We've taken an order from an exhibition builder who is fitting out a science museum's hall on how bodies move. They want a life-size female humanoid robot whose arms and hands are moved by artificial muscles that pull the way ours do and give a little when pushed. Visitors stand close, so she should read as a smooth white figure with some silver and grey. Arms and fingers move by themselves. Head, waist and legs are set by hand by the staff and must stay put. It's one robot, one a year at the very most.

She should hold a 2 kg object out at arm's length with the arm level, reach at least 650 mm from shoulder to fingertip, raise her arms sideways over her head, and fold each elbow by at least 120 degrees. Keep the forearms under 75 mm thick or she'll look like a machine. Legs and support have to stay over a 1 m square plinth that takes M6 screws, and there's 2.4 m of clear height above it, arms up included. Two people carry her in, so 35 kg at most, support included. The builder's cabinet brings 6 bar air in an 8 mm hose, and 24 V with CAN on a five-pole M12 plug, down at floor level. When someone hits stop, or air or power fails, the arms must be limp within 3 seconds.

I'd like to build her for about 70,000 euros, so nothing that only pays off on the tenth piece. You know the workshop: fibreglass, joinery, welding, machining, several kinds of printers, vacuum forming, paint and an electronics bench. Outside we can get castings, pressings, moulding, laser cutting, coating and specials from the pneumatics people.

---

**What the arm has to hold**

The hardest sentence in the brief is 2 kg at arm's length. I give the arm a woman's proportions: 245 mm upper arm, 270 mm forearm, 6 mm between the two wrist axes and 200 mm to the fingertip, 721 mm in all. An object in the palm sits 60 mm past the wrist, so at the shoulder it asks for 2 × 9.81 × 0.581 = 11.4 N m. With the arm's own weight I estimate 16.5 N m. At the elbow the object takes 6.6 N m, and I estimate 8.3 N m in all.

For muscles I weigh gearmotors winding cords against pneumatic muscles. Air is on site. A 5 mm muscle, 12 mm across when swollen, pulls 140 N, or 112 N after a sheath's losses. A motor on a drum of 3 mm radius would need 0.34 N m for that, a lot for a gearmotor of the same girth, and its gears wouldn't give when pushed. So I take air muscles, bought in three bores: 5, 10 and 20 mm, pulling 140, 630 and 1,500 N at 6 bar. Their pull fades to nothing at 20 to 25% contraction, and that fact shapes every joint. Shoulder, elbow, forearm and wrist get opposed pairs; the fingers close by muscle and open by torsion spring. That makes 26 muscles an arm, 52 in all, for 38 driven axes.

**Fading pull**

The three shoulder axes (swing, lift, turn) meet in one point, 165 mm from the middle. Their muscles stand in the trunk; those for swing and lift are 310 mm long and stretched by 4% when fitted. The swing has a pulley of 20 mm radius: with the arm level, 1,425 N × 20 mm × 0.62 = 17.6 N m. A 25 mm radius gives slightly less there, and only 5.2 N m at 150 degrees, where about 8 is needed.

The lift's cords must pass through the swing's shaft. In sheaths bent like the turn's they would lose about 35%, leaving 15.9 N m with the arm level, which is too little. I run them bare over bronze idlers of 9 mm radius and lose about 20%: 19.6 N m on a drum of 25 mm radius. The idlers turn on dry PTFE bushes, 6 mm bore by 5 mm wide, which see about 90 MPa against 140 allowed in slow motion. The turn needs less, so it keeps its sheaths.

The elbow's muscles fit the upper arm only at 140 mm long, pre-stretch included. On a plain pulley the best radius, about 8 mm, gives 6.6 N m with the arm folded, no more than the object alone. So each cord lies on a hub of 8.5 mm radius while its muscle is long, then lifts off and pulls on a crank pin. The lever grows to 13.2 mm, and the folded end has 1,410 N × 13.2 mm × 0.48 = 8.9 N m. The wrist's levers also grow as its muscles shorten. The forearm's axis passes 25 mm behind the elbow's, which lets the closed shells fold to 135 degrees.

**Sixteen muscles in a slim forearm**

Twelve finger muscles and four wrist muscles go below the elbow. In one ring, sixteen bodies of 12 mm need 73.5 mm across, and nearly 78 with the shell: over the limit. I put the twelve on a ring of 24 mm radius, 12.4 mm apart, and the wrist's four inside it round a 9 mm steel rod. The shell comes to 68 mm. The finger cords run in sheaths past the wrist's centre.

**Frame and post**

She doesn't balance, so a post behind her holds the pelvis. A support inside a leg would block that leg's pose. The post is 30 × 3 mm square tube in S235, welded to two feet at right angles. With both loaded arms forward I reckon 110 N m at its foot. At the window for the air and power inlets the section modulus is down to about 1,320 mm³: 83 MPa, against 235 at yield.

Neck, hips, knees and ankles are lugs squeezed on a friction washer by an M8 screw; the waist, the neck's turn and the hips' roll are locked by set screws. A leg set 15 degrees forward pulls with about 4 N m, so at a mean radius of 6.9 mm and a friction of 0.3 its screw must clamp with 1.9 kN.

For one robot, castings would mean patterns used once. The frame is milled and turned from 6061-T6, with 7075-T6 for lugs, shoulder forks and spindles. Flat plates up to 8 mm thick are laser cut and the leg tubes are sawn.

**A skin for one figure**

Fibreglass or vacuum-formed shells would need a mould for nearly every one of some fifty pieces. I print them in PA12, mostly with walls of 2 to 2.5 mm, and paint what shows. Printing also gives screw bosses, ears and lips at little extra cost. The chest and shoulder surface must part somewhere for the arm to rise, so each shoulder has a one-piece sleeve, hinged on top. It swings with the shoulder, rides up on the arm, and a spring closes it.

**Lines and stopping**

With the valves in the cabinet, twenty 4 mm and thirty-two 2 mm hoses would climb the post. Laid square they fill 448 of the 576 mm² inside it, and I couldn't draw them in. So the valves ride in the figure: the arms' in the thighs, the hands' under the shoulders. One 8 mm hose and one cable enter at the post's foot. Lines to the arms hang in loops in the chest, with 150 to 190 mm of slack for lift and swing.

Each muscle has a filling valve, a venting valve and a non-return valve back to the supply. Venting the supply hose therefore empties every muscle without current; the cabinet's dump valve must do that. I must still ask the builder for one that also drops when only her cable is pulled. Magnetic angle sensors sit on every driven axis but the thumbs' roots.

**Order of work**

Stand and pelvis go first, then the trunk with its muscles, then each side's leg and arm. Hands, forearms and upper arms are built on the bench and hung in the shoulder forks. Then come hoses, cord tension and zeroing; trunk and head are closed last. Finger cords are tightened at screw adjusters and wrist cords by turning pegs, because no spanner gets between the forearm's muscles. Replacing one of those means dismantling the forearm.

**Against the brief**

- 2 kg at arm's length, level: to be tested. The swing has 17.6 N m against an estimated 16.5. It isn't a rating for every pose: around 120 degrees of swing I'm about 0.5 N m short, at the end of the wrist's lift 1.64 N m meets an estimated 1.57, and with a level forearm the turn gives only 5.9 N m at the end of its range, against about 8. The controls must bar a loaded arm from the poses that fall short, and the fingers' grip on 2 kg must be worked out.
- Look: met as drawn, 1,756 mm tall, in white, silver and grey.
- Reach: met, 721 mm against 650.
- Arms overhead: met, 180 degrees, but above 150 the arm must be turned 0 to 30 degrees inward.
- Elbow: met, 135 degrees against 120.
- Head, waist and legs staying put: to be tested, since the friction in the clamps is assumed.
- Forearm: met, 68 mm against 75.
- Plinth: met, about 890 of 1,000 mm front to back with the legs at the ends of their ranges, on four M6 screws.
- Clear height: met, 2,118 of 2,400 mm with arms up.
- Mass: 28 kg by estimate, to be weighed.
- Supplies: met, with an 8 mm push-in fitting and an M12 socket.
- Visitors close by: open. Her hands reach at least 190 mm past the plinth, and the elbow folds with about 12 N m at first and 8.9 N m at the end; a risk assessment must settle barrier or pressure with the builder.
- Limp within 3 seconds: I estimate two; to be tested with the cabinet. The arms sink when it happens, because a shut muscle holds only while the supply stands. A loaded arm could strike a visitor on its way down, and a throttle at the dump valve would do nothing if the supply hose came off. So the push-in elbow at the post's inlet is a one-way throttle, which lets air in freely and holds it back on its way out; the dump valve needs none. Before visitors come near her under air, its screw must be set by test so that the arms sink gently with 2 kg in each hand and are still limp within the 3 seconds. The finger springs open the hands at the same moment, so two short tethers of 3 mm polyamide cord must go with her; they aren't in the model yet. Each is looped round the palm plate's bar between the middle and ring fingers, and whatever she holds is tied to it.
- Cost: not costed; quotes must be set against the 70,000 euros before I order. Printed shells, parts cut from stock and catalogue bearings serve it; muscles with specially short caps work against it.

Also open: swollen muscles pass each other with as little as 0.2 mm in the trunk, 0.12 mm in the upper arm and 0.07 mm in the forearm, and must be spaced out if they rub at 6 bar. The finger springs reach about 1,480 MPa in a fist, 0.62 of the wire's strength; their fatigue life is still to be calculated.

design.py (build123d, millimetres) builds the pieces and their assembly, and ends with product, the parts list, where each made piece names the folder of its shop programs. Part 1 of 5:

FILE: design.py
"""ZAR 6, a humanoid muscle robot: two arms and two hands worked by 52 air muscles, in a figure that is posed by hand."""
import functools
import math
from collections import defaultdict, namedtuple
from contextlib import contextmanager

from build123d import *


# ---------------------------------------------------------------- axes
LEFT, RIGHT, FRONT, BACK = 1, -1, True, False
SIDES = {LEFT: "left", RIGHT: "right"}
HIP_X, HIP_Z, THIGH, SHIN, ANKLE_Z = 116, 950, 505, 349, 96
SHOULDER_X, SHOULDER_Z, UPPER_ARM, FOREARM, WRIST_OFFSET = 165, 1397, 245, 270, 6
NOD_Z = 1590
ELBOW_OFFSET = 25  # the forearm's axis passes behind the elbow's, so that the arm folds all the way in its closed shells
# Ranges from the hanging arm and the straight leg.
RANGE = {"swing": (-30, 150), "lift": (0, 180), "turn": (-45, 45), "elbow": (0, 135), "twist": (-45, 45),
         "wrist lift": (-20, 20), "wrist tilt": (-20, 20), "root": (0, 85), "middle": (0, 80), "spread": (0, 15),
         "thumb roll": (0, 80), "thumb root": (0, 85), "thumb tip": (0, 80),
         "waist": (-15, 15), "neck turn": (-45, 45), "nod": (-10, 10), "hip roll": (-2, 8), "hip": (-5, 15), "knee": (0, 60), "ankle": (-10, 10), "sleeve": (0, 165)}
TIP_RATIO = 0.7  # in free air, by the rates of the two springs on one cord; on an object the tip and the middle joint give way to each other
# How it stands.
OPEN_HAND = {"root": 10, "middle": 10, "tip": 10, "spread": 0, "thumb roll": 30, "thumb root": 55, "thumb tip": 10}
POSE = {RIGHT: {"swing": 0, "lift": 10, "turn": 0, "elbow": 35, "twist": 15, "wrist lift": 8, "wrist tilt": 3, "hip roll": -0.7, "hip": 3, "knee": 2, "ankle": -1, **OPEN_HAND},
        LEFT: {"swing": 0, "lift": 15, "turn": 26, "elbow": 70, "twist": 42, "wrist lift": 3, "wrist tilt": -18, "hip roll": 0.6, "hip": 5, "knee": 0, "ankle": -5, **OPEN_HAND}}
NECK_TURN = -4

# Hand-set pivots: two lugs, each with a spigot
LUG_R, LUG_THICK, LUG_SHOULDER, SPIGOT, SPIGOT_LONG, SPIGOT_HOLES = 18, 12, 28, 20, 36, (36, 56)
TUBE, TUBE_WALL, TUBE_CORNER, NECK_POST = 25, 2.5, 0.5, 19  # the legs' square tube; half the neck bracket

# ---------------------------------------------------------------- skin
WALL, THIN_WALL, SEAM = 2.5, 2, 0.5
# Rows: height, x from and to, y from and to, fullness (2 is an ellipse). Limbs are the left ones, about their upper joint. Depths
HEAD = [(1551, -23, 23, -78, -42, 2), (1554, -38, 38, -85, -8, 2.2), (1561, -53, 53, -87, 25, 2.3), (1572, -62, 62, -87, 48, 2.3), (1595, -69, 69, -86, 70, 2.25),
        (1630, -72, 72, -86, 88, 2.3), (1664, -72, 72, -86, 97, 2.4), (1700, -70, 70, -83, 96, 2.3), (1725, -61, 61, -72, 86, 2.2), (1742, -48, 48, -55, 69, 2.1),
        (1753, -27, 27, -29, 43, 2), (1756, -6, 6, -1, 15, 2)]
NECK = [(1481, -74, 74, -28, 47, 2), (1495, -57, 57, -29, 45, 2), (1512, -44, 44, -31, 42, 2), (1535, -36, 36, -33, 39, 2), (1561, -37, 37, -36, 38, 2), (1585, -36, 36, -36, 36, 2)]
# Chest, shoulders and sleeves are one surface. Its rows go on with the shoulders' reach from the middle, and half their depth.
CHEST = [(1178, -100, 100, -88, 88, 2.5, 100, 20), (1204, -109, 109, -89, 88, 2.5, 109, 20), (1236, -120, 120, -90, 88, 2.5, 120, 22), (1275, -126, 126, -90, 88, 2.6, 127, 30),
         (1312, -131, 131, -87, 87, 2.6, 174, 50), (1345, -133, 133, -83, 85, 2.5, 184, 51), (1385, -137, 137, -71, 78, 2.4, 204, 51), (1415, -143, 143, -57, 68, 2.3, 191, 48),
         (1438, -148, 148, -46, 60, 2.2, 175, 40), (1451, -144, 144, -41, 56, 2.1, 161, 31), (1461, -131, 131, -37, 53, 2, 141, 20), (1470, -103, 103, -33, 50, 2, 100, 10),
         (1480, -76, 76, -28, 47, 2, 60, 5)]
SLEEVE_REACH = {RIGHT: (217, 217, 214, 204), LEFT: (276, 254, 233, 209)}  # in the four rows from 1275 up: the left sleeve flares off the arm
TRUNK = [(866, -14, 14, -18, 24, 2), (872, -32, 32, -40, 48, 2.2), (890, -52, 52, -59, 74, 2.3), (930, -76, 76, -76, 97, 2.4), (975, -92, 92, -86, 104, 2.4),
         (1015, -98, 98, -90, 99, 2.3), (1050, -97, 97, -94, 91, 2.2), (1090, -93, 93, -97, 85, 2.1), (1130, -84, 84, -95, 84, 2.1), (1165, -79, 79, -88, 84, 2.15),
         (1200, -77, 77, -85, 84, 2.2), (1252, -76, 76, -83, 83, 2.1)]
BALL = (33, 24, 2.5)  # the upper arm ends in a ball round the elbow's axis: half its width, radius, fullness


def ball_half(radius):
    return BALL[0] * (1 - (radius / BALL[1]) ** BALL[2]) ** (1 / BALL[2])


UPPER = [*((-UPPER_ARM - z, -ball_half(z), ball_half(z), *(k * math.sqrt(BALL[1] ** 2 - z * z) for k in (-1, 1)), n) for z, n in ((23.5, 2.2), (22, 2.2), (18, 2.2), (10, 2.3), (0, 2.5))),
         (-233, -33, 33, -20.5, 29.5, 2.5), (-221, -33.5, 33, -17, 36, 2.6), (-209, -34.5, 32, -22, 36.5, 2.6), (-197, -36.5, 31, -32, 37, 2.5), (-185, -39.5, 31, -37.5, 38.5, 2.6),
         (-160, -44, 31, -42, 42, 2.5), (-125, -46, 31, -44, 44, 2.4), (-90, -46, 31, -43.5, 43.5, 2.4), (-66, -43, 29, -41, 41, 2.3)]
FORE = [(z, -r, r, -r, r, 2) for z, r in ((-218, 23.5), (-198, 26.4), (-182, 29.5), (-171, 30.9), (-140, 32.8), (-100, 33.4), (-72, 34.1), (-54, 32.8), (-40, 32), (-27, 30.6))]
ELBOW_CAP = [(-26.5, -30.6, 30.6, -5.6, 55.6, 2), (-18, -30.5, 30.5, -7, 51, 2.1), (-9, -30.5, 30.5, -9, 42, 2.2), (-1, -29, 29, -10, 29, 2.3)]  # leads the forearm into the ball
KNEE = [(-47, -33, 45, -42, 42, 2.2), (0, -35, 46, -46, 39, 2.2)]
CALF = {RIGHT: [(-233, -31, 37, -31, 42, 2), (-174, -40, 49, -35, 60, 2), (-122, -47, 57, -38, 68, 2), (-81, -43, 53, -40, 58, 2.1)],
        LEFT: [(-233, -28, 34, -31, 42, 2.3), (-174, -28, 37, -35, 60, 2.5), (-122, -28, 38, -38, 68, 2.5), (-81, -29, 39, -40, 58, 2.4)]}  # the left shin is narrow, with a bulge and a flap behind it
LOWER_LEG = {side: [(-362, -27, 27, -31, 31, 2.2), (-335, -28, 29, -31, 31, 2.2), (-291, -27, 31, -29, 32, 2.1), *CALF[side], *KNEE, (24, -33, 48, -47, 40, 2.2)] for side in SIDES}
UPPER_LEG = [*((z - THIGH, *row) for z, *row in CALF[LEFT][-2:] + KNEE), (-443, -28, 53, -48, 44, 2.2), (-365, -25, 68, -58, 52, 2.1), (-300, -34, 82, -68, 60, 2.1),
             (-240, -54, 93, -77, 68, 2.1), (-180, -71, 98, -85, 76, 2.2), (-120, -79, 99, -90, 85, 2.2), (-73, -81, 95, -90, 93, 2.2), (-16, -80, 81, -84, 96, 2.2),
             (40, -72, 60, -66, 78, 2.1), (76, -60, 41, -45, 52, 2)]
SOLE_THICK, TOE_OUT = 11, {RIGHT: 6, LEFT: -3}
SHOE = [(SOLE_THICK, -40, 40, -174, 58, 2.3), (22, -41, 41, -174, 60, 2.3), (35, -40, 40, -164, 59, 2.3), (48, -39, 39, -140, 56, 2.25), (60, -37.5, 37.5, -109, 52, 2.2),
        (74, -35.5, 35.5, -72, 46, 2.2), (86, -33.5, 33.5, -48, 41, 2.2), (97, -32, 32, -38.5, 38, 2.3), (112, -32.5, 32.5, -38, 38, 2.3)]
HEEL_CUP = [(SOLE_THICK, -47.5, 47.5, -90, 64, 2.5), (40, -46.5, 46.5, -90, 64, 2.5), (80, -40, 40, -80, 51, 2.6), (130, -37.5, 37.5, -70, 47, 2.6)]
SHOE_RIM, CUP_RIM = {RIGHT: (4, 13), LEFT: (0, -4)}, {RIGHT: (0, 34), LEFT: (34, -40)}  # over the ankle, inside and outside: the right foot's flap stands outside, the left's inside
# Swellings: toward the front or the top (at x, on both sides), or toward one flank or both (at y); height of the middle; reach across, up and down; rise; bluntness; droop of the ends;
# how far it leans outward as it rises; its slope up toward the outside; how much it widens downward.
Swell = namedtuple("Swell", "toward at z across up down rise blunt droop splay slope flare", defaults=(2, 0, 0, 0, 0))
FLANKS = {"side": lambda u: u, "inside": lambda u: -min(u, 0) ** 2, "outside": lambda u: max(u, 0) ** 2}
DOME = 0  # as a bluntness: round like a ball, with a crease under it
FORM = [Swell("front", 32, 1653, 22, 13, 14, -8, 2.6, 0.006), Swell("front", 35, 1672, 22, 9, 5, 2.5, 2, 0.014),  # eye sockets, arched brows
        Swell("front", 47, 1627, 19, 12, 17, 5, slope=0.35), Swell("front", 50, 1597, 12, 13, 13, -1.5), Swell("front", 62, 1680, 10, 16, 16, -2.5),  # cheek bones, cheeks, temples
        Swell("front", 0, 1586, 27, 22, 16, 5, 2.4), Swell("front", 0, 1559, 20, 8, 8, 4, 2.4), Swell("side", 8, 1636, 11, 18, 18, 4, 3)]  # muzzle, chin, ears
FEATURES = [Swell("front", 0, 1623, 9.5, 31, 9, 14, 2.4, flare=0.25), Swell("front", 0, 1620, 8, 9, 6, 6, 2.6),  # the nose's bridge and tip
            Swell("front", 11, 1617, 5.5, 7, 4.8, 7, 3), Swell("front", 7, 1613.5, 3, 2, 2, -3.5),  # its wings, nostrils
            Swell("front", 34, 1652, 15.5, 9, 8, 6.5, 3, 0.006), Swell("front", 34, 1651, 13, 4.4, 3, -2, 6, 0.006, slope=0.06), Swell("front", 34, 1651.5, 7, 5, 4, 1.4),  # lids, their opening, eyeballs
            Swell("front", 34, 1661, 14, 1.6, 1.6, -0.8, 2, 0.028), Swell("front", 0, 1602, 3.5, 8, 7, -1.4, 3),  # the lids' fold, the groove under the nose
            Swell("front", 7.5, 1590, 7.5, 5.5, 4, 2, 3, slope=-0.1), Swell("front", 0, 1589.5, 22, 5, 3.6, 3.8, 3.4, 0.011),  # upper lip
            Swell("front", 0, 1579.5, 20, 4.5, 6.5, 5.5, 3, 0.001), Swell("front", 0, 1584.8, 24, 1.8, 1.8, -2.4, 3, 0.008),  # lower lip, the line between them
            Swell("front", 27, 1578, 4, 5, 5, -1.4), Swell("front", 0, 1568.5, 15, 3.5, 3.5, -1.6, 2, 0.008)]  # the mouth's corners, the groove over the chin
BUST = [Swell("front", 73, 1304, 50, 56, 43, 41, DOME, splay=0.3), Swell("front", 62, 1449, 44, 8, 8, 3)]  # breasts, collar bones
HAUNCH = [Swell("side", 0, 1055, 58, 56, 110, 52, 5), Swell("top", 122, 1098, 20, 30, 24, 7), Swell("top", 99, 1116, 13, 20, 18, -9),  # the hips, their crests, the dip beside the belly
          Swell("side", 0, 1012, 40, 18, 18, -4),  # the dark bands tuck in behind the hip covers
          Swell("front", 102, 1074, 17, 30, 30, -9, slope=0.5), Swell("front", 133, 1072, 14, 30, 34, 9)]  # the hollow inside each crest, and the crest's front
LINER_TUCK = Swell("side", -11, 1023, 22, 8, 16, -6)  # room for the hip cover's crest when the leg is set out and forward at once
KNEE_BULGE = Swell("inside", -12, -36, 34, 44, 40, 7)
CALF_FORM = {RIGHT: [], LEFT: [KNEE_BULGE, Swell("inside", 22, -160, 22, 40, 64, 21, 3), Swell("outside", 10, -122, 24, 54, 66, 19, 3)]}
TOE_BOX = [Swell("side", -108, 20, 64, 40, 40, 16)]
# Edges, seen from the front (x, z), right of the middle.
RIB_ARCH = [(0, 1252), (25, 1249), (47, 1233), (67, 1204), (88, 1184)]
BELLY_TOP = [(0, 1247), (24, 1244), (44, 1228), (62, 1201), (82, 1188)]
BELLY_SEAM = [(0, 1028), (48, 1037), (78, 1054), (98, 1078), (104, 1125)]
LEG_HOLE = [(20, 860), (27, 882), (46, 930), (67, 977), (100, 1015), (140, 1037), (165, 1042)]
SLEEVE_HEM = {RIGHT: [(120, 1326), (138, 1315), (158, 1310), (185, 1312), (230, 1319)], LEFT: [(120, 1335), (136, 1331), (153, 1319), (175, 1321), (200, 1331), (250, 1349)]}
HIP_RIM = [(-86, -108), (-77, -88), (-56, -38), (-26, 13), (12, 52), (44, 70), (70, 76)]  # about the hip
HIP_HEM = [(-90, -101), (110, -70)]
HIP_CROTCH = [(-64, -28), (-50, -62), (-30, -84.5), (0, -93.5), (30, -86), (50, -68.5), (72, -31)]  # the rim seen from the other leg (y, z): its edge is blunt
COLLAR = [(0, 1455), (20, 1456), (48, 1462), (72, 1477), (80, 1490)]
THROAT = [(19, 1500), (36, 1497), (54, 1489), (61, 1478)]
SHIELD = [(0, 1012), (30, 1008), (57, 996), (49, 972), (36, 938), (16, 880)]


# ---------------------------------------------------------------- features that many pieces use
X, Y, Z = Vector(1, 0, 0), Vector(0, 1, 0), Vector(0, 0, 1)
CUT, KEEP = Mode.SUBTRACT, Mode.INTERSECT


def hinge(axis, angle):
    return Location((0, 0, 0), axis, angle)


def block(x, y, z, mode=Mode.ADD):
    """A box between the given limits; one number stands for plus and minus."""
    x, y, z = (sorted(v) if isinstance(v, tuple) else (-v, v) for v in (x, y, z))
    with Locations((x[0], y[0], z[0])):
        Box(x[1] - x[0], y[1] - y[0], z[1] - z[0], align=Align.MIN, mode=mode)


def rod(d, at, along, length, mode=Mode.ADD):
    with Locations(Plane(at, z_dir=along)):
        Cylinder(d / 2, length, align=(Align.CENTER, Align.CENTER, Align.MIN), mode=mode)


def outline(points):
    """A sketch through corners (u, v), or (u, v, radius)."""
    with BuildSketch() as sketch:
        Polygon(*(p[:2] for p in points), align=None)
        for p in points:
            if len(p) == 3:
                fillet(sketch.vertices().sort_by_distance(p[:2])[0], p[2])
    return sketch.sketch


def curved(curve, corners):
    """A sketch with one flowing edge, closed by straight ones."""
    with BuildSketch() as sketch:
        with BuildLine():
            Spline(*curve)
            Polyline(curve[-1], *corners, curve[0])
        make_face()
    return sketch.sketch


def both(half):
    """The whole of a symmetric run of points, from its half right of the middle."""
    return [(-p[0], *p[1:]) for p in reversed(half) if p[0]] + list(half)


def prism(sketch, along, limits, mode=Mode.ADD):
    """Extrudes a sketch drawn in (y, z) along X, in (x, z) along Y, or in (x, y) along Z."""
    low, high = sorted(limits) if isinstance(limits, tuple) else (-limits, limits)
    plane = Plane.YZ if along == X else Plane.XZ if along == Y else Plane.XY
    extrude(Pos(along * low) * (plane * sketch), amount=high - low, dir=along, mode=mode)


def aslant(sketch, angle, start=0):
    """A sketch in (across, z), extruded outward so many degrees round from the front."""
    return hinge(Z, angle) * Solid.extrude(Plane.XZ.offset(start) * sketch.face(), -Y * 120)


def turned(profile, axis=Z):
    """Revolves (radius, place along the axis)."""
    across = Y if axis == X else X
    revolve(Plane((0, 0, 0), x_dir=across, z_dir=across.cross(axis)) * outline(profile), Axis((0, 0, 0), axis))


def arc_slot(radius, start, end, width):
    with BuildSketch() as sketch:
        with BuildLine():
            arc = CenterArc((0, 0), radius, start, end - start)
        SlotArc(arc, width)
    return sketch.sketch


def spoke(radius, angle):
    return radius * math.cos(math.radians(angle)), radius * math.sin(math.radians(angle))


# Holes stand in tables, which the pieces, their threads and the machines' programs all read.
# kind: drill, flat (flat-bottomed), ream, seat (bored, flat-bottomed), tap, or sink (only a lead-in); along points into the piece.
Bore = namedtuple("Bore", "kind d at along deep through", defaults=(False,))
THROUGH, LEAD_IN = True, 0.4
G_EIGHTH, LEAD_IN_FROM = 9.73, 2.9  # the pipe thread G1/8; reamed holes from this size on have a lead-in
PITCH = {2: 0.4, 2.5: 0.45, 3: 0.5, 4: 0.7, 5: 0.8, 6: 1, 8: 1.25, G_EIGHTH: 0.907, 10: 1.25, 12: 1}  # M10 and M12 are fine
HOLES = {}


def core_of(d):
    return round(d - PITCH[d] + 0.001, 2 if d < 3 else 1)


def pilot_of(d):
    return round(d - (0.2 if d < 10 else 0.4), 1)


def hole_solid(kind, d, at, along, deep, through):
    r = d / 2
    if kind == "sink":
        wall = [(r + LEAD_IN, 0), (r, LEAD_IN), (0, LEAD_IN)]
    else:
        wall = [(r + LEAD_IN, 0), (r, LEAD_IN), (r, deep)] if kind in ("ream", "seat") and d > LEAD_IN_FROM else [(r, 0), (r, deep)]
        if kind == "seat":
            r, deep = pilot_of(d) / 2, deep + 0.5
            wall += [(r, wall[-1][1]), (r, deep)]
        if kind in ("tap", "ream") and not through:
            r, deep = (core_of(d) / 2, deep + 3 * PITCH[d]) if kind == "tap" else (pilot_of(d) / 2, deep + 1)
            wall += [(r, wall[-1][1]), (r, deep)]
        wall.append((0, deep + (0 if through or kind in ("flat", "seat") else 0.6 * r)))
    section = Face(Wire.make_polygon([(u, 0, v) for u, v in [(0, 0), *wall]]))
    return Plane(at, z_dir=along) * Solid.revolve(section, 360, Axis.Z)


def drill(piece):
    add([hole_solid(*hole) for hole in HOLES[piece]], mode=CUT)


def eased(rows, step, share=1):
    """Rows at even steps, on curves through the given ones that never overshoot. step: mm, or a function of the height."""
    spans = [math.hypot(b[0] - a[0], max(abs(v - u) for u, v in zip(a[1:], b[1:]))) for a, b in zip(rows, rows[1:])]
    rates = [[(v - u) / h for u, v in zip(a, b)] for a, b, h in zip(rows, rows[1:], spans)]
    slopes = [rates[0], *([2 * p * q / (p + q) if p * q > 0 else 0 for p, q in zip(a, b)] for a, b in zip(rates, rates[1:])), rates[-1]]

    def row_at(s, k=0):
        while k < len(spans) - 1 and s > spans[k]:
            s, k = s - spans[k], k + 1
        t, h = s / spans[k], spans[k]
        return [(1 + 2 * t) * (1 - t) ** 2 * a + t * (1 - t) ** 2 * h * p + t * t * (3 - 2 * t) * b + t * t * (t - 1) * h * q
                for a, b, p, q in zip(rows[k], rows[k + 1], slopes[k], slopes[k + 1])]

    marks = [0]
    while marks[-1] < sum(spans):
        marks.append(marks[-1] + share * (step(row_at(marks[-1])[0]) if callable(step) else step))
    return [row_at(s * sum(spans) / marks[-1]) for s in marks]


def oval(share, n):
    return max(1 - abs(share) ** n, 0) ** (1 / n)


def with_shoulders(t, half, y0, y1, n, reach, thick, blend=5):
    """The point at angle t on a row of the chest, whose oval runs out into a round-ended shoulder on each side."""
    x = half * math.sin(t) + (max(half, reach) - half) * math.sin(t) ** 7
    ribs, arm = ((y1 - y0) / 2 * oval(x / half, n)) ** blend, (thick * oval(max(abs(x) - reach + thick, 0) / thick, 2.2)) ** blend
    return x, (y0 + y1) / 2 * (1 - min(thick / 40, 1) * min(abs(x) / half, 1) ** 2) + math.copysign((ribs + arm) ** (1 / blend), math.cos(t))


def dome(far, upward):
    """1 in the middle, and running out where far is 1: sharply below, and gently where upward is 1."""
    blend = 0.08 + 0.3 * upward
    return (blend * math.log1p(math.exp((1 - far ** 2) / blend))) ** (0.7 + 0.4 * upward)


def ring(row, swells, count, crowd):
    """Points round one row, from the back; crowd packs them closer in front."""
    z, x0, x1, y0, y1, n, *shoulders = row
    points = []
    for k in range(count):
        t = 2 * math.pi * k / count
        t += crowd * math.sin(t)
        r = (abs(math.sin(t)) ** n + abs(math.cos(t)) ** n) ** (-1 / n)
        u, v = r * math.sin(t), r * math.cos(t)
        x, y = with_shoulders(t, *row[2:]) if shoulders else ((x0 + x1 + u * (x1 - x0)) / 2, (y0 + y1 + v * (y1 - y0)) / 2)
        x += sum(s.rise * math.exp(-((y - s.at) / s.across) ** 2 - abs((z - s.z) / (s.up if z > s.z else s.down)) ** s.blunt) * FLANKS[s.toward](u) for s in swells if s.toward in FLANKS)
        shift = Vector()
        for s, side in ((s, side) for s in swells if s.toward not in FLANKS for side in (SIDES if s.at else [1])):
            off = side * x - s.at
            high = z - s.z + s.droop * off ** 2 - s.slope * off
            upward = high / (s.up if high > 0 else s.down)
            if (far := math.hypot(off / s.across * (1 + s.flare * min(max(upward, 0), 1)), upward)) < 3:
                way = Z if s.toward == "top" else Vector(side * s.splay, -1, 0) * math.sin(min(max(-v, 0) / 0.6, 1) * math.pi / 2) ** 2
                shift += way * s.rise * (math.exp(-far ** s.blunt) if s.blunt else dome(far, math.tanh(1.5 * max(upward, 0)) ** 2))
        points.append(Vector(x, y, z) + shift)
    return points


def skin(rows, swells=(), wall=0, step=16, count=24, crowd=0, shut=""):
    """A smooth solid through rows. With wall: the room inside it, which runs out past each end that isn't shut ("top", "bottom")."""
    for finer in range(20):  # a loft of a higher degree than 3 ripples: then the rows are set a little closer
        grid = [ring(row, swells, count, crowd) for row in eased(rows, step, 1 - 0.02 * finer)]
        if wall:
            last = len(grid) - 1
            grid = [[p + (line[(j + 1) % count] - line[j - 1]).cross(grid[min(i + 1, last)][j] - grid[max(i - 1, 0)][j]).normalized() * wall
                     for j, p in enumerate(line)] for i, line in enumerate(grid)]
            low, high = rows[0][0] + (wall if "bottom" in shut else -0.5), rows[-1][0] - (wall if "top" in shut else -0.5)
            grid = [[Vector(p.X, p.Y, z) for p in line] if z else line for line, z in zip(grid, [low, *[None] * (last - 1), high])]
        solid = Solid.make_loft([Wire([Edge.make_spline(line, periodic=True, parameters=list(range(count + 1)))]) for line in grid])
        if solid.faces().filter_by(GeomType.BSPLINE)[0].geom_adaptor().VDegree() <= 3:
            break
    return solid


# A shell screw passes through the boss of one half and the frame, and cuts its thread in the boss of the other half.
# at: (x, z); frame: the y of the frame's two faces; way: the side (y) that it comes from; seat: the boss's thickness under its head.
Fixing = namedtuple("Fixing", "at frame way screw seat", defaults=(4,))
TAPPING = {2.9: (5.5, 2.4, 3.4, 2.3), 4.2: (8, 3.2, 4.5, 3.4)}  # head across and high, clearance hole, pilot hole


def post(d, x, y, z, way, length=200):
    return Solid.make_cylinder(d / 2, length, Plane((x, y, z), z_dir=Y * way))


def hollow(rows, fixings, swells=(), wall=WALL, plain=None, pads=(), **how):
    """A shell with the bosses and holes of its screws. plain: the swellings that the inside follows, if not all; pads: further solids on its inside."""
    bosses, holes = list(pads), []
    for (x, z), frame, way, (d, length), seat in fixings:
        head, _, clear, pilot = TAPPING[d]
        near, far = frame[::-way]
        bosses += [post(head + 3.5, x, near, z, way), post(2.7 * d, x, far, z, -way)]
        holes += [post(head + 0.7, x, near + way * seat, z, way) + post(clear, x, near - way * 0.1, z, way, seat + 1),
                  post(pilot, x, far + way * 0.1, z, -way, length - seat - abs(far - near) + 1.6)]
    room = skin(rows, swells if plain is None else plain, wall, **how).cut(*bosses)
    return skin(rows, swells, **how).cut(*room.solids(), *holes)


def half(shell, front, y=0):
    """Starts a piece as the front or the back half of a shell."""
    add(shell)
    block(400, (y - SEAM / 2, 400) if front else (-400, y + SEAM / 2), 2000, CUT)


def bridge_seam(fixings):
    """Where no frame lies between two halves, the back one's bosses reach across the seam."""
    for (x, z), (front, _), way, (d, _), _ in fixings:
        rod(2.4 * d, (x, front, z), Y, SEAM + 1)
        rod(TAPPING[d][2 if way > 0 else 3], (x, front, z), Y, SEAM + 1, CUT)


def sided(shape, side):
    return shape if side == LEFT else shape.mirror(Plane.YZ)


# ---------------------------------------------------------------- shells, printed and painted here
# Seams between front and back, bosses and the screws from behind
TRUNK_SEAM = 24
HEAD_FIX = [Fixing((0, NOD_Z + z), (-SPIGOT / 2, SPIGOT / 2), 1, (4.2, 38)) for z in SPIGOT_HOLES]
NECK_FIX = [Fixing((s * 12, 1519), (-NECK_POST, NECK_POST), 1, (2.9, 50), 3) for s in SIDES]
CHEST_FIX = [*(Fixing((s * 80, 1423), (-22, 22), 1, (4.2, 60)) for s in SIDES), *(Fixing((s * 98, 1208), (-SEAM / 2, SEAM / 2), 1, (4.2, 19)) for s in SIDES)]
BELLY_FIX = [Fixing((s * 76, 1097), (20, 28), -1, (4.2, 25)) for s in SIDES]
PELVIS_FIX = [*(Fixing((s * 112, 1062), (20, 28), 1, (4.2, 25)) for s in SIDES), Fixing((0, 880), (TRUNK_SEAM - SEAM / 2, TRUNK_SEAM + SEAM / 2), 1, (4.2, 19))]
UPPER_FIX = [Fixing(at, (-6, 6), 1, (2.9, 22), 3) for at in ((23, -90.5), (22, -172))]
FORE_FIX = [Fixing((0, z), (-6, 6), 1, (2.9, 32), 8) for z in (-202, -210.3)]
# Near the elbow, a countersunk screw in each seam draws an ear of the forearm's back half and a tongue of its front half against a flat of the anchor plate.
# Between the two fixings a lip of the front half lies under the seam
FORE_SCREW_Z, FORE_FLAT, FORE_TONGUE, FORE_EAR, FORE_HEAD, FORE_LIP = -69.5, 28, 30.3, 5.5, 33.6, 1.2
# The screws that show at the left knee stand lower than those at the right; there the screws through the lugs come from behind.
ON_TUBE, KNEE_BOLT = (-TUBE / 2, TUBE / 2), SPIGOT_HOLES[1]
THIGH_FIX = {side: [Fixing((0, -112), ON_TUBE, -1, (4.2, 45)), Fixing((0, KNEE_BOLT - THIGH), ON_TUBE, side, (4.2, 45))] for side in SIDES}
SHIN_FIX = {side: [Fixing((0, -KNEE_BOLT), ON_TUBE, side, (4.2, 45)), Fixing((0, KNEE_BOLT - SHIN), ON_TUBE, 1, (4.2, 38))] for side in SIDES}
THIGH_FIX[LEFT].append(Fixing((21, -462), (-SEAM / 2, SEAM / 2), -1, (4.2, 45), 30))
SHIN_FIX[LEFT].append(Fixing((0, -86), ON_TUBE, -1, (4.2, 45)))
COVER_FIX = [-z for z in SPIGOT_HOLES]  # heights of the hip cover's two bosses
SHIELD_FIX = (43, 990, -72)  # x, z and the y on which the shield's bosses stand
FACE_SEAM, STAND_SLOT, LINER_Y, LINER_Z, SOLE_SEAT = 9, 16, 37, 1008, 13
# The openings at the elbows, about the shoulder: a leaf toward the body on the right arm, and outward on the left, each seen from so many degrees round the arm.
# An insert fills each but for the crook, a slot that the front muscle's end fills when the arm is straight, and the forearm when it is folded
LEAF_VIEW = {RIGHT: -35, LEFT: 70}
ELBOW_LEAF = {RIGHT: [(-36, -210), (-21, -198), (-16, -170), (-13, -140), (-7, -129), (2, -137), (11, -163), (20, -200)],
              LEFT: [(-28, -205), (-28, -168), (-20, -138), (0, -124), (20, -138), (28, -168), (29, -205)]}
CROOK = [(0, -187), (7, -189), (12, -197), (13, -210), (13, -232)]
ARM_RIM = [(-5, -65), (34, -81)]  # the upper arm's top edge falls toward the outside, and the sleeve's hem rides up on it
ARM_NOTCH = [(-22, -62), (-12, -85, 6), (17, -85, 6), (26, -76), (26, -62)]  # behind, for the sleeve's root when the arm is over the head
HEM_SLIT = [(-24, -82, 3), (15, -86, 3), (15, -94, 3), (-24, -90, 3)]  # the dark gap under the right sleeve
SILVER_FROM, ELBOW_CHEEK = -200, 11  # the left elbow's cover begins here; the radius of the ball's inner cheek, round which the hoses pass
CAP_SCREW, CAP_TAB, CAP_FRONT = -35.5, 3.5, 2.5  # the elbow cap's screw, below the elbow, the tab under it, and its open front
CUFF = [(11.5, -215, 14), (-12, -220, 14)]  # scallops: x, z, across
# Slits and openings in the legs' shells, about the knee or the hip: the degrees round the leg from which each is seen, its flowing edge, and its other corners
SHIN_SLIT = {LEFT: (50, [(-11, -57), (6, -86), (25, -130)], [(15, -80)]), RIGHT: (-90, [(30, -22), (21, -32), (18, -48)], [(28, -35)])}
THIGH_SLIT = (90, [(-33, -205), (-31, -260), (-31, -318)], [(-40, -260)])  # down the outside of the right thigh
THIGH_WINDOW = {RIGHT: (-58, [(-27, -207), (-4, -211), (30, -228), (41, -255), (35, -284)], [(15, -267), (-20, -253)]),
                LEFT: (-90, [(-16, -442), (-25, -425), (-28, -365), (-32, -300), (-22, -261), (4, -247), (30, -261), (40, -300), (34, -365), (29, -425), (20, -442)], [])}
# A hairline parts each sleeve from the chest, so that the shoulder keeps its whole range. The sleeve goes round with the swing's fork, on which it is hung;
# it is open under the armpit, and rides on the arm as that lifts (above 150 degrees, with the arm turned 0 to 30 inward)
SLEEVE_SEAM, ARM_HOLE = 128, (39, 1312)  # the opening in the chest's side: half its width, its lower end
SLEEVE_PIN, SLEEVE_EYE, SLEEVE_EYES = (132.5, 1463), 7, (8.3, 11.3, 15)  # along the pin, from its middle: the spring, the bracket's eye, the pin's end
SLEEVE_COIL, SLEEVE_NOSE = 8, 5.2  # across the spring; from the pin to the face on which the shut sleeve rests
SLEEVE_SPRING = (0.9, 16, 11, 125)  # wire, coils, legs, degrees wound up: it keeps the sleeve on the arm, also when the swing has turned it upside down
PRINT_TILT = {LEFT: Rot(35, 26, 20), RIGHT: Rot(38, -26, 0)}  # a thigh half lies across the printer's box


@functools.cache
def head_shell():
    with BuildPart() as head:
        add(hollow(HEAD, HEAD_FIX, FORM + FEATURES, plain=FORM, step=lambda z: min(1.7 + max(1566 - z, z - 1664, 0) / 4, 6), count=108, crowd=0.64, shut="top bottom"))
        with Locations((0, 1, NOD_Z - 25)):
            Cone(48, 41, 50, mode=CUT)  # room for the neck as it nods
    return head.part


def make_face_shell():
    with BuildPart() as face:
        half(head_shell(), True, FACE_SEAM)
    return face.part


def make_skull():
    with BuildPart() as skull:
        half(head_shell(), False, FACE_SEAM)
    return skull.part


def make_neck_shell(front):
    with BuildPart() as neck:
        half(hollow(NECK, NECK_FIX, step=8), front, 4)
        if front:
            for s in SIDES:
                prism(curved([(s * x, z) for x, z in THROAT], [(s * 72, 1470), (s * 19, 1470)]), Y, 60, CUT)
            block(19.5, 60, (1470, 1513), CUT)
        else:
            rod(5, (0, 20, NOD_Z - GROOVE_AT), Y, 40, CUT)  # for the key that sets the neck's turn
    return neck.part


CHEST_GRID = {"step": 7, "count": 88, "crowd": 0.25}


@functools.cache
def chest_shell():
    sides = [Solid.make_box(100, 240, 400, Plane((s * (SLEEVE_SEAM - WALL + 50) - 50, -120, 1150))) for s in SIDES]  # a wall under each sleeve
    half_width, low = ARM_HOLE
    with BuildPart() as chest:
        add(hollow(CHEST, CHEST_FIX, BUST, pads=sides, **CHEST_GRID))
        prism(curved(both(RIB_ARCH), [(94, 1181), (SLEEVE_SEAM, 1195), (SLEEVE_SEAM, 1500), (-SLEEVE_SEAM, 1500), (-SLEEVE_SEAM, 1195), (-94, 1181)]), Y, 200, KEEP)
        for s in SIDES:
            prism(outline(both([(half_width, low, 18), (half_width, SHOULDER_Z + half_width, half_width - 0.01)])), X, (s * (SLEEVE_SEAM - WALL - 1), s * 150), CUT)
    return chest.part


def make_chest_shell(front):
    with BuildPart() as chest:
        half(chest_shell(), front)
        if front:
            prism(curved(both(COLLAR), []), Y, 200, CUT)
            prism(outline(both([(12, 1411, 2), (12, 1432), (18, 1432, 2), (18, 1470)])), Y, 200, CUT)  # stepped notch at the throat
            prism(outline(both([(0, 1289), (5, 1295, 3), (16, 1295, 5), (18, 1240)])), Y, 200, CUT)  # notch under the breastbone
        else:
            bridge_seam(CHEST_FIX[2:])
    return chest.part


@functools.cache
def trunk_shell():
    x, z, y = SHIELD_FIX
    pads = [Solid.make_box(40, 7.5, 14, Plane((s * (x + 13) - 20, y, z - 7))) for s in SIDES]
    ribs = [Solid.make_box(5, 30, 120, Plane((s * (STAND_SLOT + 3.5) - 2.5, 84, HIP_Z - 48))) for s in SIDES]  # along the slot for the stand's arm
    return hollow(TRUNK, BELLY_FIX + PELVIS_FIX, HAUNCH, pads=pads + ribs, step=7, count=40, shut="bottom")


def belly_side(grow):
    """All above the seam between belly and pelvis."""
    return curved(both([(x + grow * (z > 1060), z - grow) for x, z in BELLY_SEAM]), [(110, 1300), (-110, 1300)])


def make_belly_shell(front):
    with BuildPart() as belly:
        half(trunk_shell(), front, TRUNK_SEAM)
        tongue_ = [] if front else [outline(both([(STAND_SLOT - SEAM, HIP_Z + STAND_SLOT), (STAND_SLOT - SEAM, 1060)]))]  # closes the slot over the stand's arm
        prism(belly_side(0) + tongue_, Y, 200, KEEP)
        prism(curved(both(BELLY_TOP), [(90, 1290), (-90, 1290)]), Y, 200, CUT)
    return belly.part


def shield_outline(grow):
    top = both([(x + grow * (x > 40), z + grow) for x, z in SHIELD[:3]])
    flank = [(x + grow, z - grow * (z < 900)) for x, z in SHIELD[3:]]
    return curved(top, [*flank, *((-x, z) for x, z in reversed(flank))])


def make_pelvis_shell(front):
    x, z, y = SHIELD_FIX
    with BuildPart() as pelvis:
        half(trunk_shell(), front, TRUNK_SEAM)
        prism(belly_side(0.8), Y, 200, CUT)
        for s in SIDES:
            prism(curved([(s * u, v) for u, v in LEG_HOLE], [(s * 170, 850)]), Y, 200, CUT)
        if front:
            prism(shield_outline(SEAM), Y, (-200, y), CUT)
            prism(shield_outline(SEAM) & outline(both([(90, z - 10), (90, 800)])), Y, (y, -30), CUT)
            for s in SIDES:
                rod(TAPPING[2.9][3], (s * x, y - 1, z), Y, 10, CUT)
        else:
            block(STAND_SLOT, (60, 200), (HIP_Z - STAND_SLOT, 1060), CUT)  # for the stand's arm
            bridge_seam(PELVIS_FIX[2:])
    return pelvis.part


@functools.cache
def lining_shell():
    outside, inside = (skin(TRUNK, [*HAUNCH, LINER_TUCK], WALL + depth, step=7, count=40, shut="bottom") for depth in (0.05, 1.6))
    return outside.cut(inside)


def make_hip_liner(side):
    """The dark band behind the gap between pelvis and hip cover."""
    with BuildPart() as liner:
        add(lining_shell())
        prism(curved([(x - 4, z + 4) for x, z in LEG_HOLE[1:]], [(170, 886)]), Y, (-200, TRUNK_SEAM - 1), KEEP)
        prism(outline([(-LINER_Y, 850), (-LINER_Y, LINER_Z - 12), (-LINER_Y + 12, LINER_Z, 10), (50, LINER_Z), (50, 850)]), X, 200, CUT)  # clear of the hip's lugs and cover
        block(77, (SHIELD_FIX[2] - 1, SHIELD_FIX[2] + 18), (SHIELD_FIX[1] - 8, SHIELD_FIX[1] + 8), CUT)  # clear of the shield's pad
    return sided(liner.part, side)


def make_pelvic_shield():
    x, z, y = SHIELD_FIX
    pads = [Solid.make_box(19, 30, 10, Plane((s * (x - 2) - 9.5, y - 30, z - 5))) for s in SIDES]
    with BuildPart() as shield:
        add(hollow(TRUNK, [], HAUNCH, pads=pads, step=7, count=40, shut="bottom"))
        prism(shield_outline(0), Y, (-200, -30.5), KEEP)
        block(100, (y, 0), (z - 10, z + 50), CUT)
        prism(outline(both([(10.5, 891, 2), (11.5, 952, 2)])), Y, 200, CUT)
        for s in SIDES:
            rod(TAPPING[2.9][2], (s * x, y + 1, z), -Y, 6, CUT)
            with BuildSketch(Plane.XZ.offset(3 - y)):  # an oblong recess for the screw's head
                with Locations((s * (x - 2), z)):
                    SlotOverall(16, TAPPING[2.9][0] + 0.7)
            extrude(amount=30, mode=CUT)
    return shield.part


def sleeve_eye(d, start, end, mode=Mode.ADD):
    rod(d, (SLEEVE_PIN[0], start, SLEEVE_PIN[1]), Y, end - start, mode)


def sleeve_spring_legs():
    """Root and heading of each leg, about the pin: the bracket's, then the sleeve's."""
    wire, coils, *_ = SLEEVE_SPRING
    radius, y = (SLEEVE_COIL - wire) / 2 + 0.05, coils * wire / 2 - 0.05
    return (Vector(radius, -y, 0), -Z), (Vector(0, y, -radius), X)


def make_sleeve(side):
    rows = [(*row[:6], reach, row[7]) for row, reach in zip(CHEST[3:], SLEEVE_REACH[side])] + CHEST[7:]
    (x, z), (_, start, end), (leg, _) = SLEEVE_PIN, SLEEVE_EYES, sleeve_spring_legs()[1]
    with BuildPart() as sleeve:
        add(hollow(rows, [], BUST, THIN_WALL, pads=[Solid.make_box(20, 2 * end - 1, 12, Plane((x, 0.5 - end, z - 5.5)))], **CHEST_GRID))
        prism(curved(SLEEVE_HEM[side], [(250, 1500), (120, 1500)]) - outline(both([(SLEEVE_SEAM + SEAM, 1200), (SLEEVE_SEAM + SEAM, 1600)])), Y, 200, KEEP)
        block((x - 10, x + SLEEVE_NOSE), start + 0.3, (z - 10, z + 10), CUT)
        for s in SIDES:
            sleeve_eye(SLEEVE_EYE, *sorted((s * (start + 0.3), s * (end + 1.5))))
        sleeve_eye(3.1, -end, 40, CUT)  # blind in front: the pin goes in from behind, and is glued there
        rod(1.3, (x, side * leg.Y, z + leg.Z), X, SLEEVE_SPRING[2] + 0.5, CUT)
    return sided(sleeve.part, side)


def make_sleeve_bracket():
    """Stands on the swing's fork, and reaches over its idler to the top of the shoulder. The sleeve rests against its nose"""
    (x, z), (coil, wide, _), (leg, _) = SLEEVE_PIN, SLEEVE_EYES, sleeve_spring_legs()[0]
    heel, foot, back, nose = SHOULDER_X + FORK_BACK, SHOULDER_Z + FORK_EAR, x - SLEEVE_EYE / 2, x + SLEEVE_NOSE
    with BuildPart() as bracket:
        prism(outline([(heel, foot), (heel + 11, foot), (heel + 14, foot + 6), (x, foot + 11), (x, z - 20), (nose, z - 14), (nose, z - 2), (back, z - 2), (back, foot + 18, 6),
                       (heel + 9, foot + 10), (heel + 9, foot + 3), (heel, foot + 3)]), Y, wide)
        sleeve_eye(SLEEVE_EYE, -wide, wide)
        block((back - 1, nose + 1), coil, (z - SLEEVE_COIL / 2 - 0.3, z + 10), CUT)
        sleeve_eye(3.3, -wide, wide, CUT)
        rod(1.3, Vector(x, 0, z) + leg, -Z, SLEEVE_SPRING[2] + 0.5, CUT)
        for u, y in SLEEVE_SCREWS:
            rod(3.2, (SHOULDER_X + u, y, foot), Z, 3, CUT)
    return bracket.part


@functools.cache
def upper_arm_shell():
    fork_way, hose_way = outline([(0, 0), (60, 14), (60, -60), (-60, -60), (-60, 16), (-9, 16)]), outline([(0, 0), (60, 34), (60, -60), (-60, -60), (-60, 20)])  # from the side
    with BuildPart() as way:
        prism(hose_way, X, (-60, -DRUM_HALF - 0.7))
        rod(2 * ELBOW_CHEEK, (0, 0, 0), -X, 60, CUT)
        prism(fork_way, X, DRUM_HALF + 0.7)
        prism(Pos(0, UPPER_ARM) * curved(both(CROOK), []), Y, (-60, -7))
    with BuildPart() as shell:
        add(hollow(UPPER, UPPER_FIX, wall=THIN_WALL, step=lambda z: min(4 + max(z + 200, 0) / 6, 14), count=32))
        add(Pos(0, 0, -UPPER_ARM) * way.part, mode=CUT)
        prism(outline([*ARM_RIM, (ARM_RIM[1][0], ARM_RIM[0][1])]), Y, 60, CUT)
        prism(outline(ARM_NOTCH), Y, (12, 60), CUT)
    return shell.part


def insert_room(side, play=0):
    """On the left arm the insert goes on over the whole elbow, in front and behind."""
    edge = [(u - math.copysign(play, u), z - play) for u, z in ELBOW_LEAF[side]]
    with BuildPart() as room:
        add(aslant(curved(edge, [(edge[-1][0] if side == LEFT else 10, -226), (10, -280), (edge[0][0], -280)]), LEAF_VIEW[side]))
        if side == LEFT:
            block(80, 80, (-290, SILVER_FROM - play))
            prism(slot_outline(CROOK[-1][0] + 6 - play, -220, CROOK[0][1] + 5 - play, 15), Y, (-60, 0))
    return room.part


def make_upper_arm_shell(side, front):
    room = insert_room(side)
    with BuildPart() as shell:
        half(upper_arm_shell(), front)
        if front or side == LEFT:
            add(room, mode=CUT)
        if front and side == RIGHT:
            prism(outline(HEM_SLIT), Y, (-60, -20), CUT)
    return sided(shell.part, side)


def make_elbow_insert(side, front):
    room = insert_room(side, 0.05)
    with BuildPart() as insert:
        half(upper_arm_shell(), front)
        add(room, mode=KEEP)
    return sided(insert.part, side)


def make_elbow_cap(side):
    back, rim = ELBOW_OFFSET + DRUM_HALF, [BALL[1] * math.sin(math.radians(a)) for a in range(0, 90, 10)]
    with BuildPart() as cap:
        add(hollow(ELBOW_CAP, [], wall=THIN_WALL, pads=[Solid.make_box(16, CAP_TAB, 40, Plane((-8, back, -40)))], step=4))
        block(8, (back, back + CAP_TAB), (CAP_SCREW - 4, ELBOW_FLOOR + 3))
        block(ELBOW_SLOT - 0.1, (back - 3, back + CAP_TAB), (ELBOW_FLOOR, ELBOW_FLOOR + 3))  # a ledge between the fork's ears clocks it
        with BuildSketch():
            with BuildLine():
                flank = [(ball_half(r) * (1 + 0.8 / BALL[0]), r * (1 + 0.8 / BALL[1])) for r in rim]
                edge = Spline(*flank, *((-x, r) for x, r in reversed(flank)))
                Line(edge @ 0, edge @ 1)
            make_face()
        revolve(axis=Axis.X, mode=CUT)
        block(40, (-20, CAP_FRONT), 40, CUT)
        prism(outline([(-DRUM_HALF, 14, 4), (-DRUM_HALF, 60), (-40, 60), (-40, 14)]), Z, (-12, 0), CUT)  # for the hoses
        rod(3.2, (0, back, CAP_SCREW), Y, CAP_TAB, CUT)
    return sided(cap.part, side)


@functools.cache
def forearm_shell():
    return hollow(FORE, FORE_FIX, wall=THIN_WALL, step=12, count=16)


def seam_ear(radius, start, end):
    """Seen from the side: across the seam, from start to its round end."""
    return Pos(0, FORE_SCREW_Z) * Rot(0, 0, -90) * slot_outline(radius, start, end, radius - 0.01)


def make_forearm_shell(front, window=False):
    with BuildPart() as shell:
        half(forearm_shell(), front)
        (z0, r0), (z1, r1) = ((z, r - THIN_WALL - 0.25) for z, _, r, *_ in FORE[4:6])
        for s in SIDES:
            block((s * 3.4, s * 6), 13.5, (FORE_FIX[0].at[1] + 6, FORE_FIX[1].at[1] - 6), CUT)  # the bosses pass between the wrist's muscles
            if front:
                prism(seam_ear(FORE_EAR, -13, FORE_EAR), X, (s * FORE_FLAT, s * FORE_TONGUE))
                block((s * FORE_TONGUE, s * (FORE_TONGUE + 1.2)), (-11, -FORE_EAR - SEAM), (FORE_SCREW_Z - FORE_EAR, FORE_SCREW_Z + FORE_EAR))
                prism(seam_ear(FORE_EAR + SEAM, 1, -FORE_EAR - SEAM), X, (s * FORE_TONGUE, s * 40), CUT)
                for span, out in (((-4, 2.5), 0), ((-4, -SEAM / 2), 1)):
                    prism(outline([(s * (r0 - FORE_LIP), z0), (s * (r0 + out), z0), (s * (r1 + out), z1), (s * (r1 - FORE_LIP), z1)]), Y, span)
            else:
                with BuildPart():
                    add(skin(FORE, step=12, count=16))
                    prism(seam_ear(FORE_EAR, SEAM / 2, -FORE_EAR), X, (s * FORE_TONGUE, s * 40), KEEP)
                block((s * FORE_TONGUE, s * (FORE_TONGUE + 2.2)), (SEAM / 2, FORE_EAR + 1), (FORE_SCREW_Z - FORE_EAR, FORE_SCREW_Z + FORE_EAR))
            add(stood((s * FORE_HEAD, 0, FORE_SCREW_Z), X * s) * make_turned([(0, -7), (1.7, -7), (1.7, -1.66), (3.4, 0.04), (3.4, 2), (0, 2)]), mode=CUT)  # ISO 10642, M3
        if window:  # on the outer side of the right arm, whose cuff is scalloped too
            prism(outline([(-14, -108, 6), (3, -112), (3, -79), (-14, -81, 6)]), X, (-60, -10), CUT)
            for x, z, d in CUFF:
                rod(d, (x, -4, z), -Y, 30, CUT)
    return shell.part


@functools.cache
def thigh_shell(side):
    pads = [Solid.make_cylinder(5.8, 100, Plane((0, TUBE / 2, z), z_dir=Y)) for z in COVER_FIX]
    return hollow(UPPER_LEG, THIGH_FIX[side], [KNEE_BULGE._replace(z=KNEE_BULGE.z - THIGH)] * (side == LEFT), pads=pads, step=22, count=28)


def above_hem(grow):
    return outline([*((x, z + grow) for x, z in HIP_HEM), (HIP_HEM[1][0], 100), (HIP_HEM[0][0], 100)])


def make_hip_cover(side):
    with BuildPart() as cover:
        add(thigh_shell(side))
        prism(above_hem(SEAM), Y, 200, KEEP)
        prism(curved(HIP_RIM, [(70, 110), (-100, 110), (-100, -108)]), Y, 200, CUT)
        prism(curved(HIP_CROTCH, []), X, (-100, -40), CUT)
        for z in COVER_FIX:
            rod(4.5, (0, 12, z), Y, 6, CUT)
            rod(8.2, (0, 16.5, z), Y, 100, CUT)
        rod(8, (20, 46, 4), X, 100, CUT)  # for the key that sets the hip's roll
    return sided(cover.part, side)


def below_knee(side, grow):
    """All under the seam at the knee, about the knee. On the right leg it is stepped and open; on the left it is a hairline, which arches over the shin."""
    gap, edge = {RIGHT: (1, [(-50, 2), (-30, -6), (-18, -10), (-2, -6), (6, 11), (16, 17), (28, 18), (55, 17)]),
                 LEFT: (0.2, [(-60, -62), (-38, -68), (-27, -72), (-17, -56), (0, -43), (20, -42), (33, -52), (65, -56)])}[side]
    return curved([(x, z + grow * gap) for x, z in edge], [(80, -400), (-80, -400)])


def leg_opening(angle, edge, corners):
    add(aslant(curved(edge, corners), angle, 8), mode=CUT)


def make_thigh_shell(side, front):
    with BuildPart() as shell:
        half(thigh_shell(side), front)
        prism(above_hem(0), Y, 200, CUT)
        if front:
            prism(Pos(0, -THIGH) * below_knee(side, 1), Y, 200, CUT)
            if side == RIGHT:
                leg_opening(*THIGH_SLIT)
        else:
            prism(outline([(-5, -THIGH + 19), (70, -THIGH + 62), (70, -700), (-5, -700)]), X, 100, CUT)  # hollow of the knee
            bridge_seam(THIGH_FIX[side][2:])
        leg_opening(*THIGH_WINDOW[side])
    with BuildPart() as laid:
        add(PRINT_TILT[side] * sided(shell.part, side))
    return laid.part


@functools.cache
def shin_shell(side):
    return hollow(LOWER_LEG[side], SHIN_FIX[side], CALF_FORM[side], **({"step": 10, "count": 40} if CALF_FORM[side] else {"step": 18}))


def make_shin_shell(side, front):
    with BuildPart() as shell:
        half(shin_shell(side), front)
        if front:
            prism(below_knee(side, -1), Y, 200, KEEP)
            leg_opening(*SHIN_SLIT[side])
        else:
            prism(outline([(-5, -12), (70, -58), (70, 50), (-5, 50)]), X, 100, CUT)
    return sided(shell.part, side)


def foot_skin(side, rows, swells=(), **how):
    """A solid of the foot, about the ankle, with the toe turned out."""
    return Pos(0, 0, -ANKLE_Z) * Rot(0, 0, TOE_OUT[side]) * skin(rows, swells, **how)


def slant_rim(inside, outside):
    prism(outline([(-60, inside), (-25, inside), (25, outside), (60, outside), (60, 60), (-60, 60)]), Y, 100, CUT)

def make_shoe(side):
    rows = [(-10, *SHOE[0][1:]), *SHOE]
    with BuildPart() as shoe:
        add(foot_skin(side, rows, TOE_BOX, step=9, count=36))
        add(foot_skin(side, rows, TOE_BOX, wall=WALL, step=9, count=36), mode=CUT)
        block(100, 200, (-120, SOLE_THICK - ANKLE_Z), CUT)
        slant_rim(*SHOE_RIM[side])
        for z in SPIGOT_HOLES:
            rod(8.7, (0, 0, -z), Y, 80, CUT)  # for the sole's screws
    return sided(shoe.part, side)


def make_heel_cup(side):
    with BuildPart() as cup:
        add(foot_skin(side, HEEL_CUP, step=14, count=28))
        add(foot_skin(side, HEEL_CUP, wall=THIN_WALL, step=14, count=28), mode=CUT)
        prism(curved([(-30, -90), (-26, -40), (-18, 4), (0, 30), (18, 24), (34, 6), (75, -4)], [(75, 50), (-100, 50), (-100, -90)]), X, 100, CUT)  # a flap beside the ankle
        slant_rim(*CUP_RIM[side])
        for z in SPIGOT_HOLES:
            rod(8.7, (0, 20, -z), Y, 80, CUT)  # for the sole's screws
    return sided(cup.part, side)


def make_sole(side):
    _, x0, x1, y0, y1, n = SHOE[0]
    rows = [(z, x0 - out, x1 + out, y0 - out + 2, y1 + out + 3, n) for z, out in ((0, 1), (3, 3), (8, 3.5), (SOLE_THICK, 3))]
    with BuildPart() as sole:
        add(foot_skin(side, rows, [TOE_BOX[0]._replace(rise=14), Swell("side", 28, 5, 38, 40, 40, 11), Swell("inside", 14, 5, 34, 40, 40, 14)], step=3, count=36))
        rod(40, (0, 0, -ANKLE_Z + 5), Z, ANKLE_Z - 5 - LUG_SHOULDER)  # socket for the ankle lug
        rod(SPIGOT + 0.2, (0, 0, -LUG_SHOULDER), -Z, SPIGOT_LONG + 1, CUT)
        for z in SPIGOT_HOLES:
            rod(4.5, (0, 0, -z), Y, 20, CUT)
            rod(8.7, (0, SOLE_SEAT, -z), Y, 20, CUT)
            rod(3.4, (0, 0, -z), -Y, 21, CUT)
    return sided(sole.part, side)


# bore, length of the hose at the far end of its joint's range, its pre-stretch there, most contraction, stud, its length, cap across and long, hose across when slack
# and fully swollen, pull in N at 6 bar and no contraction, grams, and how far the stud can be screwed on into its plate to tighten the cord; a thin nut locks it.
# Screwed right in, a turn muscle's port still goes round above the plate's hub, and a twist muscle's stud passes under the sleeve plate's ears.
# The forearm's muscles are screwed home: their cords are tightened from outside the cluster, by the fingers' sheath adjusters and the wrist's pegs.
# The muscles are made to order, with short caps, which are drawn round, without their flats
Muscle = namedtuple("Muscle", "bore length stretch share stud stud_long cap cap_long thin thick pull grams take_up")
MUSCLES = {"Trunk muscle": Muscle(20, 322, 0.04, 0.25, 10, 18, 24, 20, 20, 40, 1500, 225, 4), "Elbow muscle": Muscle(20, 140, 0.035, 0.25, 10, 16, 24, 20, 20, 40, 1500, 195, 2.5),
           "Turn muscle": Muscle(10, 300, 0.03, 0.25, 8, 16, 14, 22, 11, 22, 630, 91, 4), "Twist muscle": Muscle(10, 100, 0.03, 0.25, 8, 10.5, 14, 14, 11, 22, 630, 65, 2),
           "Wrist muscle": Muscle(5, 147, 0.01, 0.2, 6, 6, 8, 12, 6, 12, 140, 14, 0), "Hand muscle": Muscle(5, 73, 0.01, 0.2, 6, 6, 8, 12, 6, 12, 140, 12, 0)}
THIN_NUTS = {3: ("Thin nut M3", 5.5, 1.5), 5: ("Thin nut M5", 8, 2.5), 8: ("Thin nut M8", 13, 4), 10: ("Thin nut M10x1.25", 16, 5)}  # ISO 4035: across flats, high
CLEVIS_AT, CLEVIS_SLOT, CLEVIS_SCREW = 7, (4, 12), (5, 20, 6)  # in a 20 mm muscle's tip: depth of the pin; the slot, wide and deep; ISO 2342: size, length, length of the thread
PORT_OUT, BARB_THREAD, BARB_AT = 2, 2.8, (6.5, 0, 3.5)  # a push-in port stands out of its cap; the smallest muscles take their air through an elbow in the stud: its thread, and its barb's tip
# In plan. They stand so far apart that all can swell at once.
SWING_AT, LIFT_AT, TURN_AT = (46, 20.5), (20.5, 55), (15, 24)  # the trunk's muscles
ELBOW_AT, TWIST_AT = (0, 21), (30.2, 13.5)  # the upper arm's
FINGER_RING, WRIST_AT = 24, (8, 8.9)  # the forearm's
# Radii at the cord's middle.
SWING_R, LIFT_R, TURN_R, ELBOW_R, TWIST_R = 20, 25, 27.5, 8.5, 15
# The cords of elbow and wrist pull on cranks, whose lever grows as the muscle shortens and weakens, so that the payload is carried to the ends of the ranges.
# Levers at the start of the stroke, in the mean, and at its end; a muscle's end is moved by the mean
CRANKS = {"elbow": (ELBOW_R, 9.5, 13.2), "wrist lift": (18.6, 20.6, 22.2), "wrist tilt": (16.6, 19, 20.8)}
# Heat-set HMPE cords, by the muscle's bore: they break at 4, 2.3 and 0.7 kN, and the thicker ones of swing and elbow at 6 kN. None is spliced.
# Those of swing, lift and elbow are endless slings: wound to length from one thread over two pins and served, like a bow's string. One eye lies round the dowel in the pulley,
# the other round the screw in the muscle's clevis. The thinner ones are braid, and are knotted, which leaves half their strength: a stopper knot lies in the muscle's tip.
CORD, THICK_CORD, SLING_HOLE = {20: 2, 10: 1.5, 5: 0.8}, 2.5, 5
# Sheaths are steel coil, lined with acetal, with a ferrule at each end that is glued in its socket. Holes that a cord passes are rounded and polished.
SHEATH, CORD_HOLE, TURN_BEND = {10: 3, 5: 2}, 1.2, 25  # on that radius the turn's cord presses its liner with 17 MPa at most
KEEPER_GAP = 0.3  # between a pulley's rim and the guard or skirt that keeps a slack cord in its groove
LOSSES = {"swing": 0.05, "elbow": 0.06, "wrist lift": 0.05, "wrist tilt": 0.05, "turn": 0.35}  # of a muscle's pull; 0.2 over the lift's idlers and in the other sheaths
# Ball bearings: bore, outside, width, flange or snap ring across, its inner side from the face, inner ring's outside. Their static ratings are 1.46, 1.04 and 5 kN.
# Both swing muscles at 6 bar put 3.2 kN on the inboard swing bearing. Of the elbow's muscles one is always contracted: together they put 2.4 kN on its two bearings.
BEARINGS = {"Joint bearing": (12, 24, 6, 26.5, 1.5, 15.6), "Twist bearing": (12, 21, 7, 23, 1.5, 15.2), "Swing bearing": (20, 42, 12, 46.3, 3.2, 27)}
SNAP_RING = 1.1
JOINT_SEAT, TWIST_SEAT, SWING_SEAT = (size[1] - 0.02 for size in BEARINGS.values())  # N7
TURN_SHAFT, TWIST_SHAFT, SWING_SHAFT = (size[0] + 0.01 for size in BEARINGS.values())  # k5
JOINT_BORE, JOINT_FLANGE, JOINT_BOSS = BEARINGS["Joint bearing"][0], BEARINGS["Joint bearing"][3], 15.5  # a boss bears on the inner ring only
BOARD_HOLES, BOARD_THICK = (16.5, 21.5), 1  # an angle board's screws, from its chip
MAGNET = (4, 2)  # on the axis of lift and elbow. The rings below are read from the side; each gives its chip about 10 mT.
RING_MAGNETS = {"Swing magnet": (36, 20.05, 3), "Turn magnet": (23, 15.05, 5), "Twist magnet": (18, 12.05, 3), "Wrist magnet": (9, 5.3, 2), "Finger magnet": (9, 3.3, 1.2)}
FRICTION_WASHER, THRUST_WASHER, ARBOR = (19, 8.4, 1), (30, 25.2, 2), (5, 3.1, 5)  # outside, bore, thick


def groove(rim, radius, cord, middle):
    """A pulley's rim, as part of a turned profile that runs upward."""
    floor, w = radius - cord / 2, 1.5 if cord > 1.5 else 1
    return [(rim, middle - w), (floor, middle - w), (floor, middle + w), (rim, middle + w)]


# ---------------------------------------------------------------- stand
STAND_TUBE, STAND_WALL, STAND_CORNER, STAND_TIP, STAND_FOOT, POST_Y, POST_PLATE = 30, 3, 4.5, 215, 310, 256, 8
BEAM_Y, BEAM_HALF, BEAM_END, END_PLATE = (28, 64), 20, HIP_X + 21, 6
FOOT_SCREW = (62, 15)  # along and across a foot, from the tip. Four screws hold the stand to the floor.
END_SCREWS = [(x, HIP_Z + z) for x in (-26, 26) for z in (-11, 11)]
# Air and power come in through a block on the post's back. Hose and cable are drawn in through its window and a hand hole at the mitre, and plugged to it outside
POST_BACK, POST_PORTS, INLET_SCREWS = POST_Y + STAND_TUBE / 2, (90, 130), (73, 147)  # heights of the air and the electric inlet, and of the block's screws
INLET_HALF, INLET_THICK, POST_WINDOW = 12, 13, (19, 10)  # the window is a row of holes, so large and so far apart; the post is too long for the mill
ARM_OUTLET = 83  # y of the hole by which hose and cable leave the stand's arm
POST_TOP, ARM_END = HIP_Z + STAND_TUBE / 2, BEAM_Y[1] + END_PLATE
PLATE_HOLES = [(s * (FOOT_SCREW[0] - FOOT_SCREW[1]) / math.sqrt(2), STAND_TIP + sum(FOOT_SCREW) / math.sqrt(2)) for s in SIDES]
HOLES["Stand foot"] = [Bore("drill", 6.6, (x, FOOT_SCREW[1], 15), -Z, STAND_TUBE, THROUGH) for x in (FOOT_SCREW[0], STAND_FOOT - 25)]
HOLES["Stand post"] = [Bore("drill", 20, (0, POST_BACK, HIP_Z), -Y, STAND_WALL, THROUGH), *(Bore("tap", 4, (0, POST_BACK, z), -Y, STAND_WALL, THROUGH) for z in INLET_SCREWS),
                       *(Bore("drill", POST_WINDOW[0], (0, POST_BACK, z), -Y, STAND_WALL, THROUGH) for z in range(POST_PORTS[0], POST_PORTS[1] + 1, POST_WINDOW[1]))]
HOLES["Inlet block"] = [Bore(kind, d, (0, POST_BACK + INLET_THICK, z), -Y, INLET_THICK, THROUGH)
                        for kind, d, z in (("tap", G_EIGHTH, POST_PORTS[0]), ("tap", 12, POST_PORTS[1]), *(("drill", 4.5, z) for z in INLET_SCREWS))]
HOLES["Stand arm"] = [Bore("drill", 20, (0, ARM_OUTLET, HIP_Z - 15), Z, STAND_WALL, THROUGH)]


def square_tube(size=STAND_TUBE, wall=STAND_WALL, corner=STAND_CORNER):
    with BuildSketch() as section:
        RectangleRounded(size, size, corner)
        offset(amount=-wall, mode=CUT)
    return section.sketch


def make_stand_foot():
    with BuildPart() as foot:
        prism(Pos(15, 0) * square_tube(), X, (0, STAND_FOOT))
        prism(outline([(0, 0), (STAND_TUBE, STAND_TUBE), (0, STAND_TUBE)]), Z, 20, CUT)
        drill("Stand foot")
    return foot.part


def make_stand_post():
    with BuildPart() as tube:
        prism(Pos(0, POST_Y) * square_tube(), Z, (STAND_TUBE + POST_PLATE, POST_TOP))
        prism(outline([(POST_Y + 15, POST_TOP), (POST_Y - 15, POST_TOP), (POST_Y - 15, POST_TOP - STAND_TUBE)]), X, 20, CUT)
        drill("Stand post")
    return tube.part
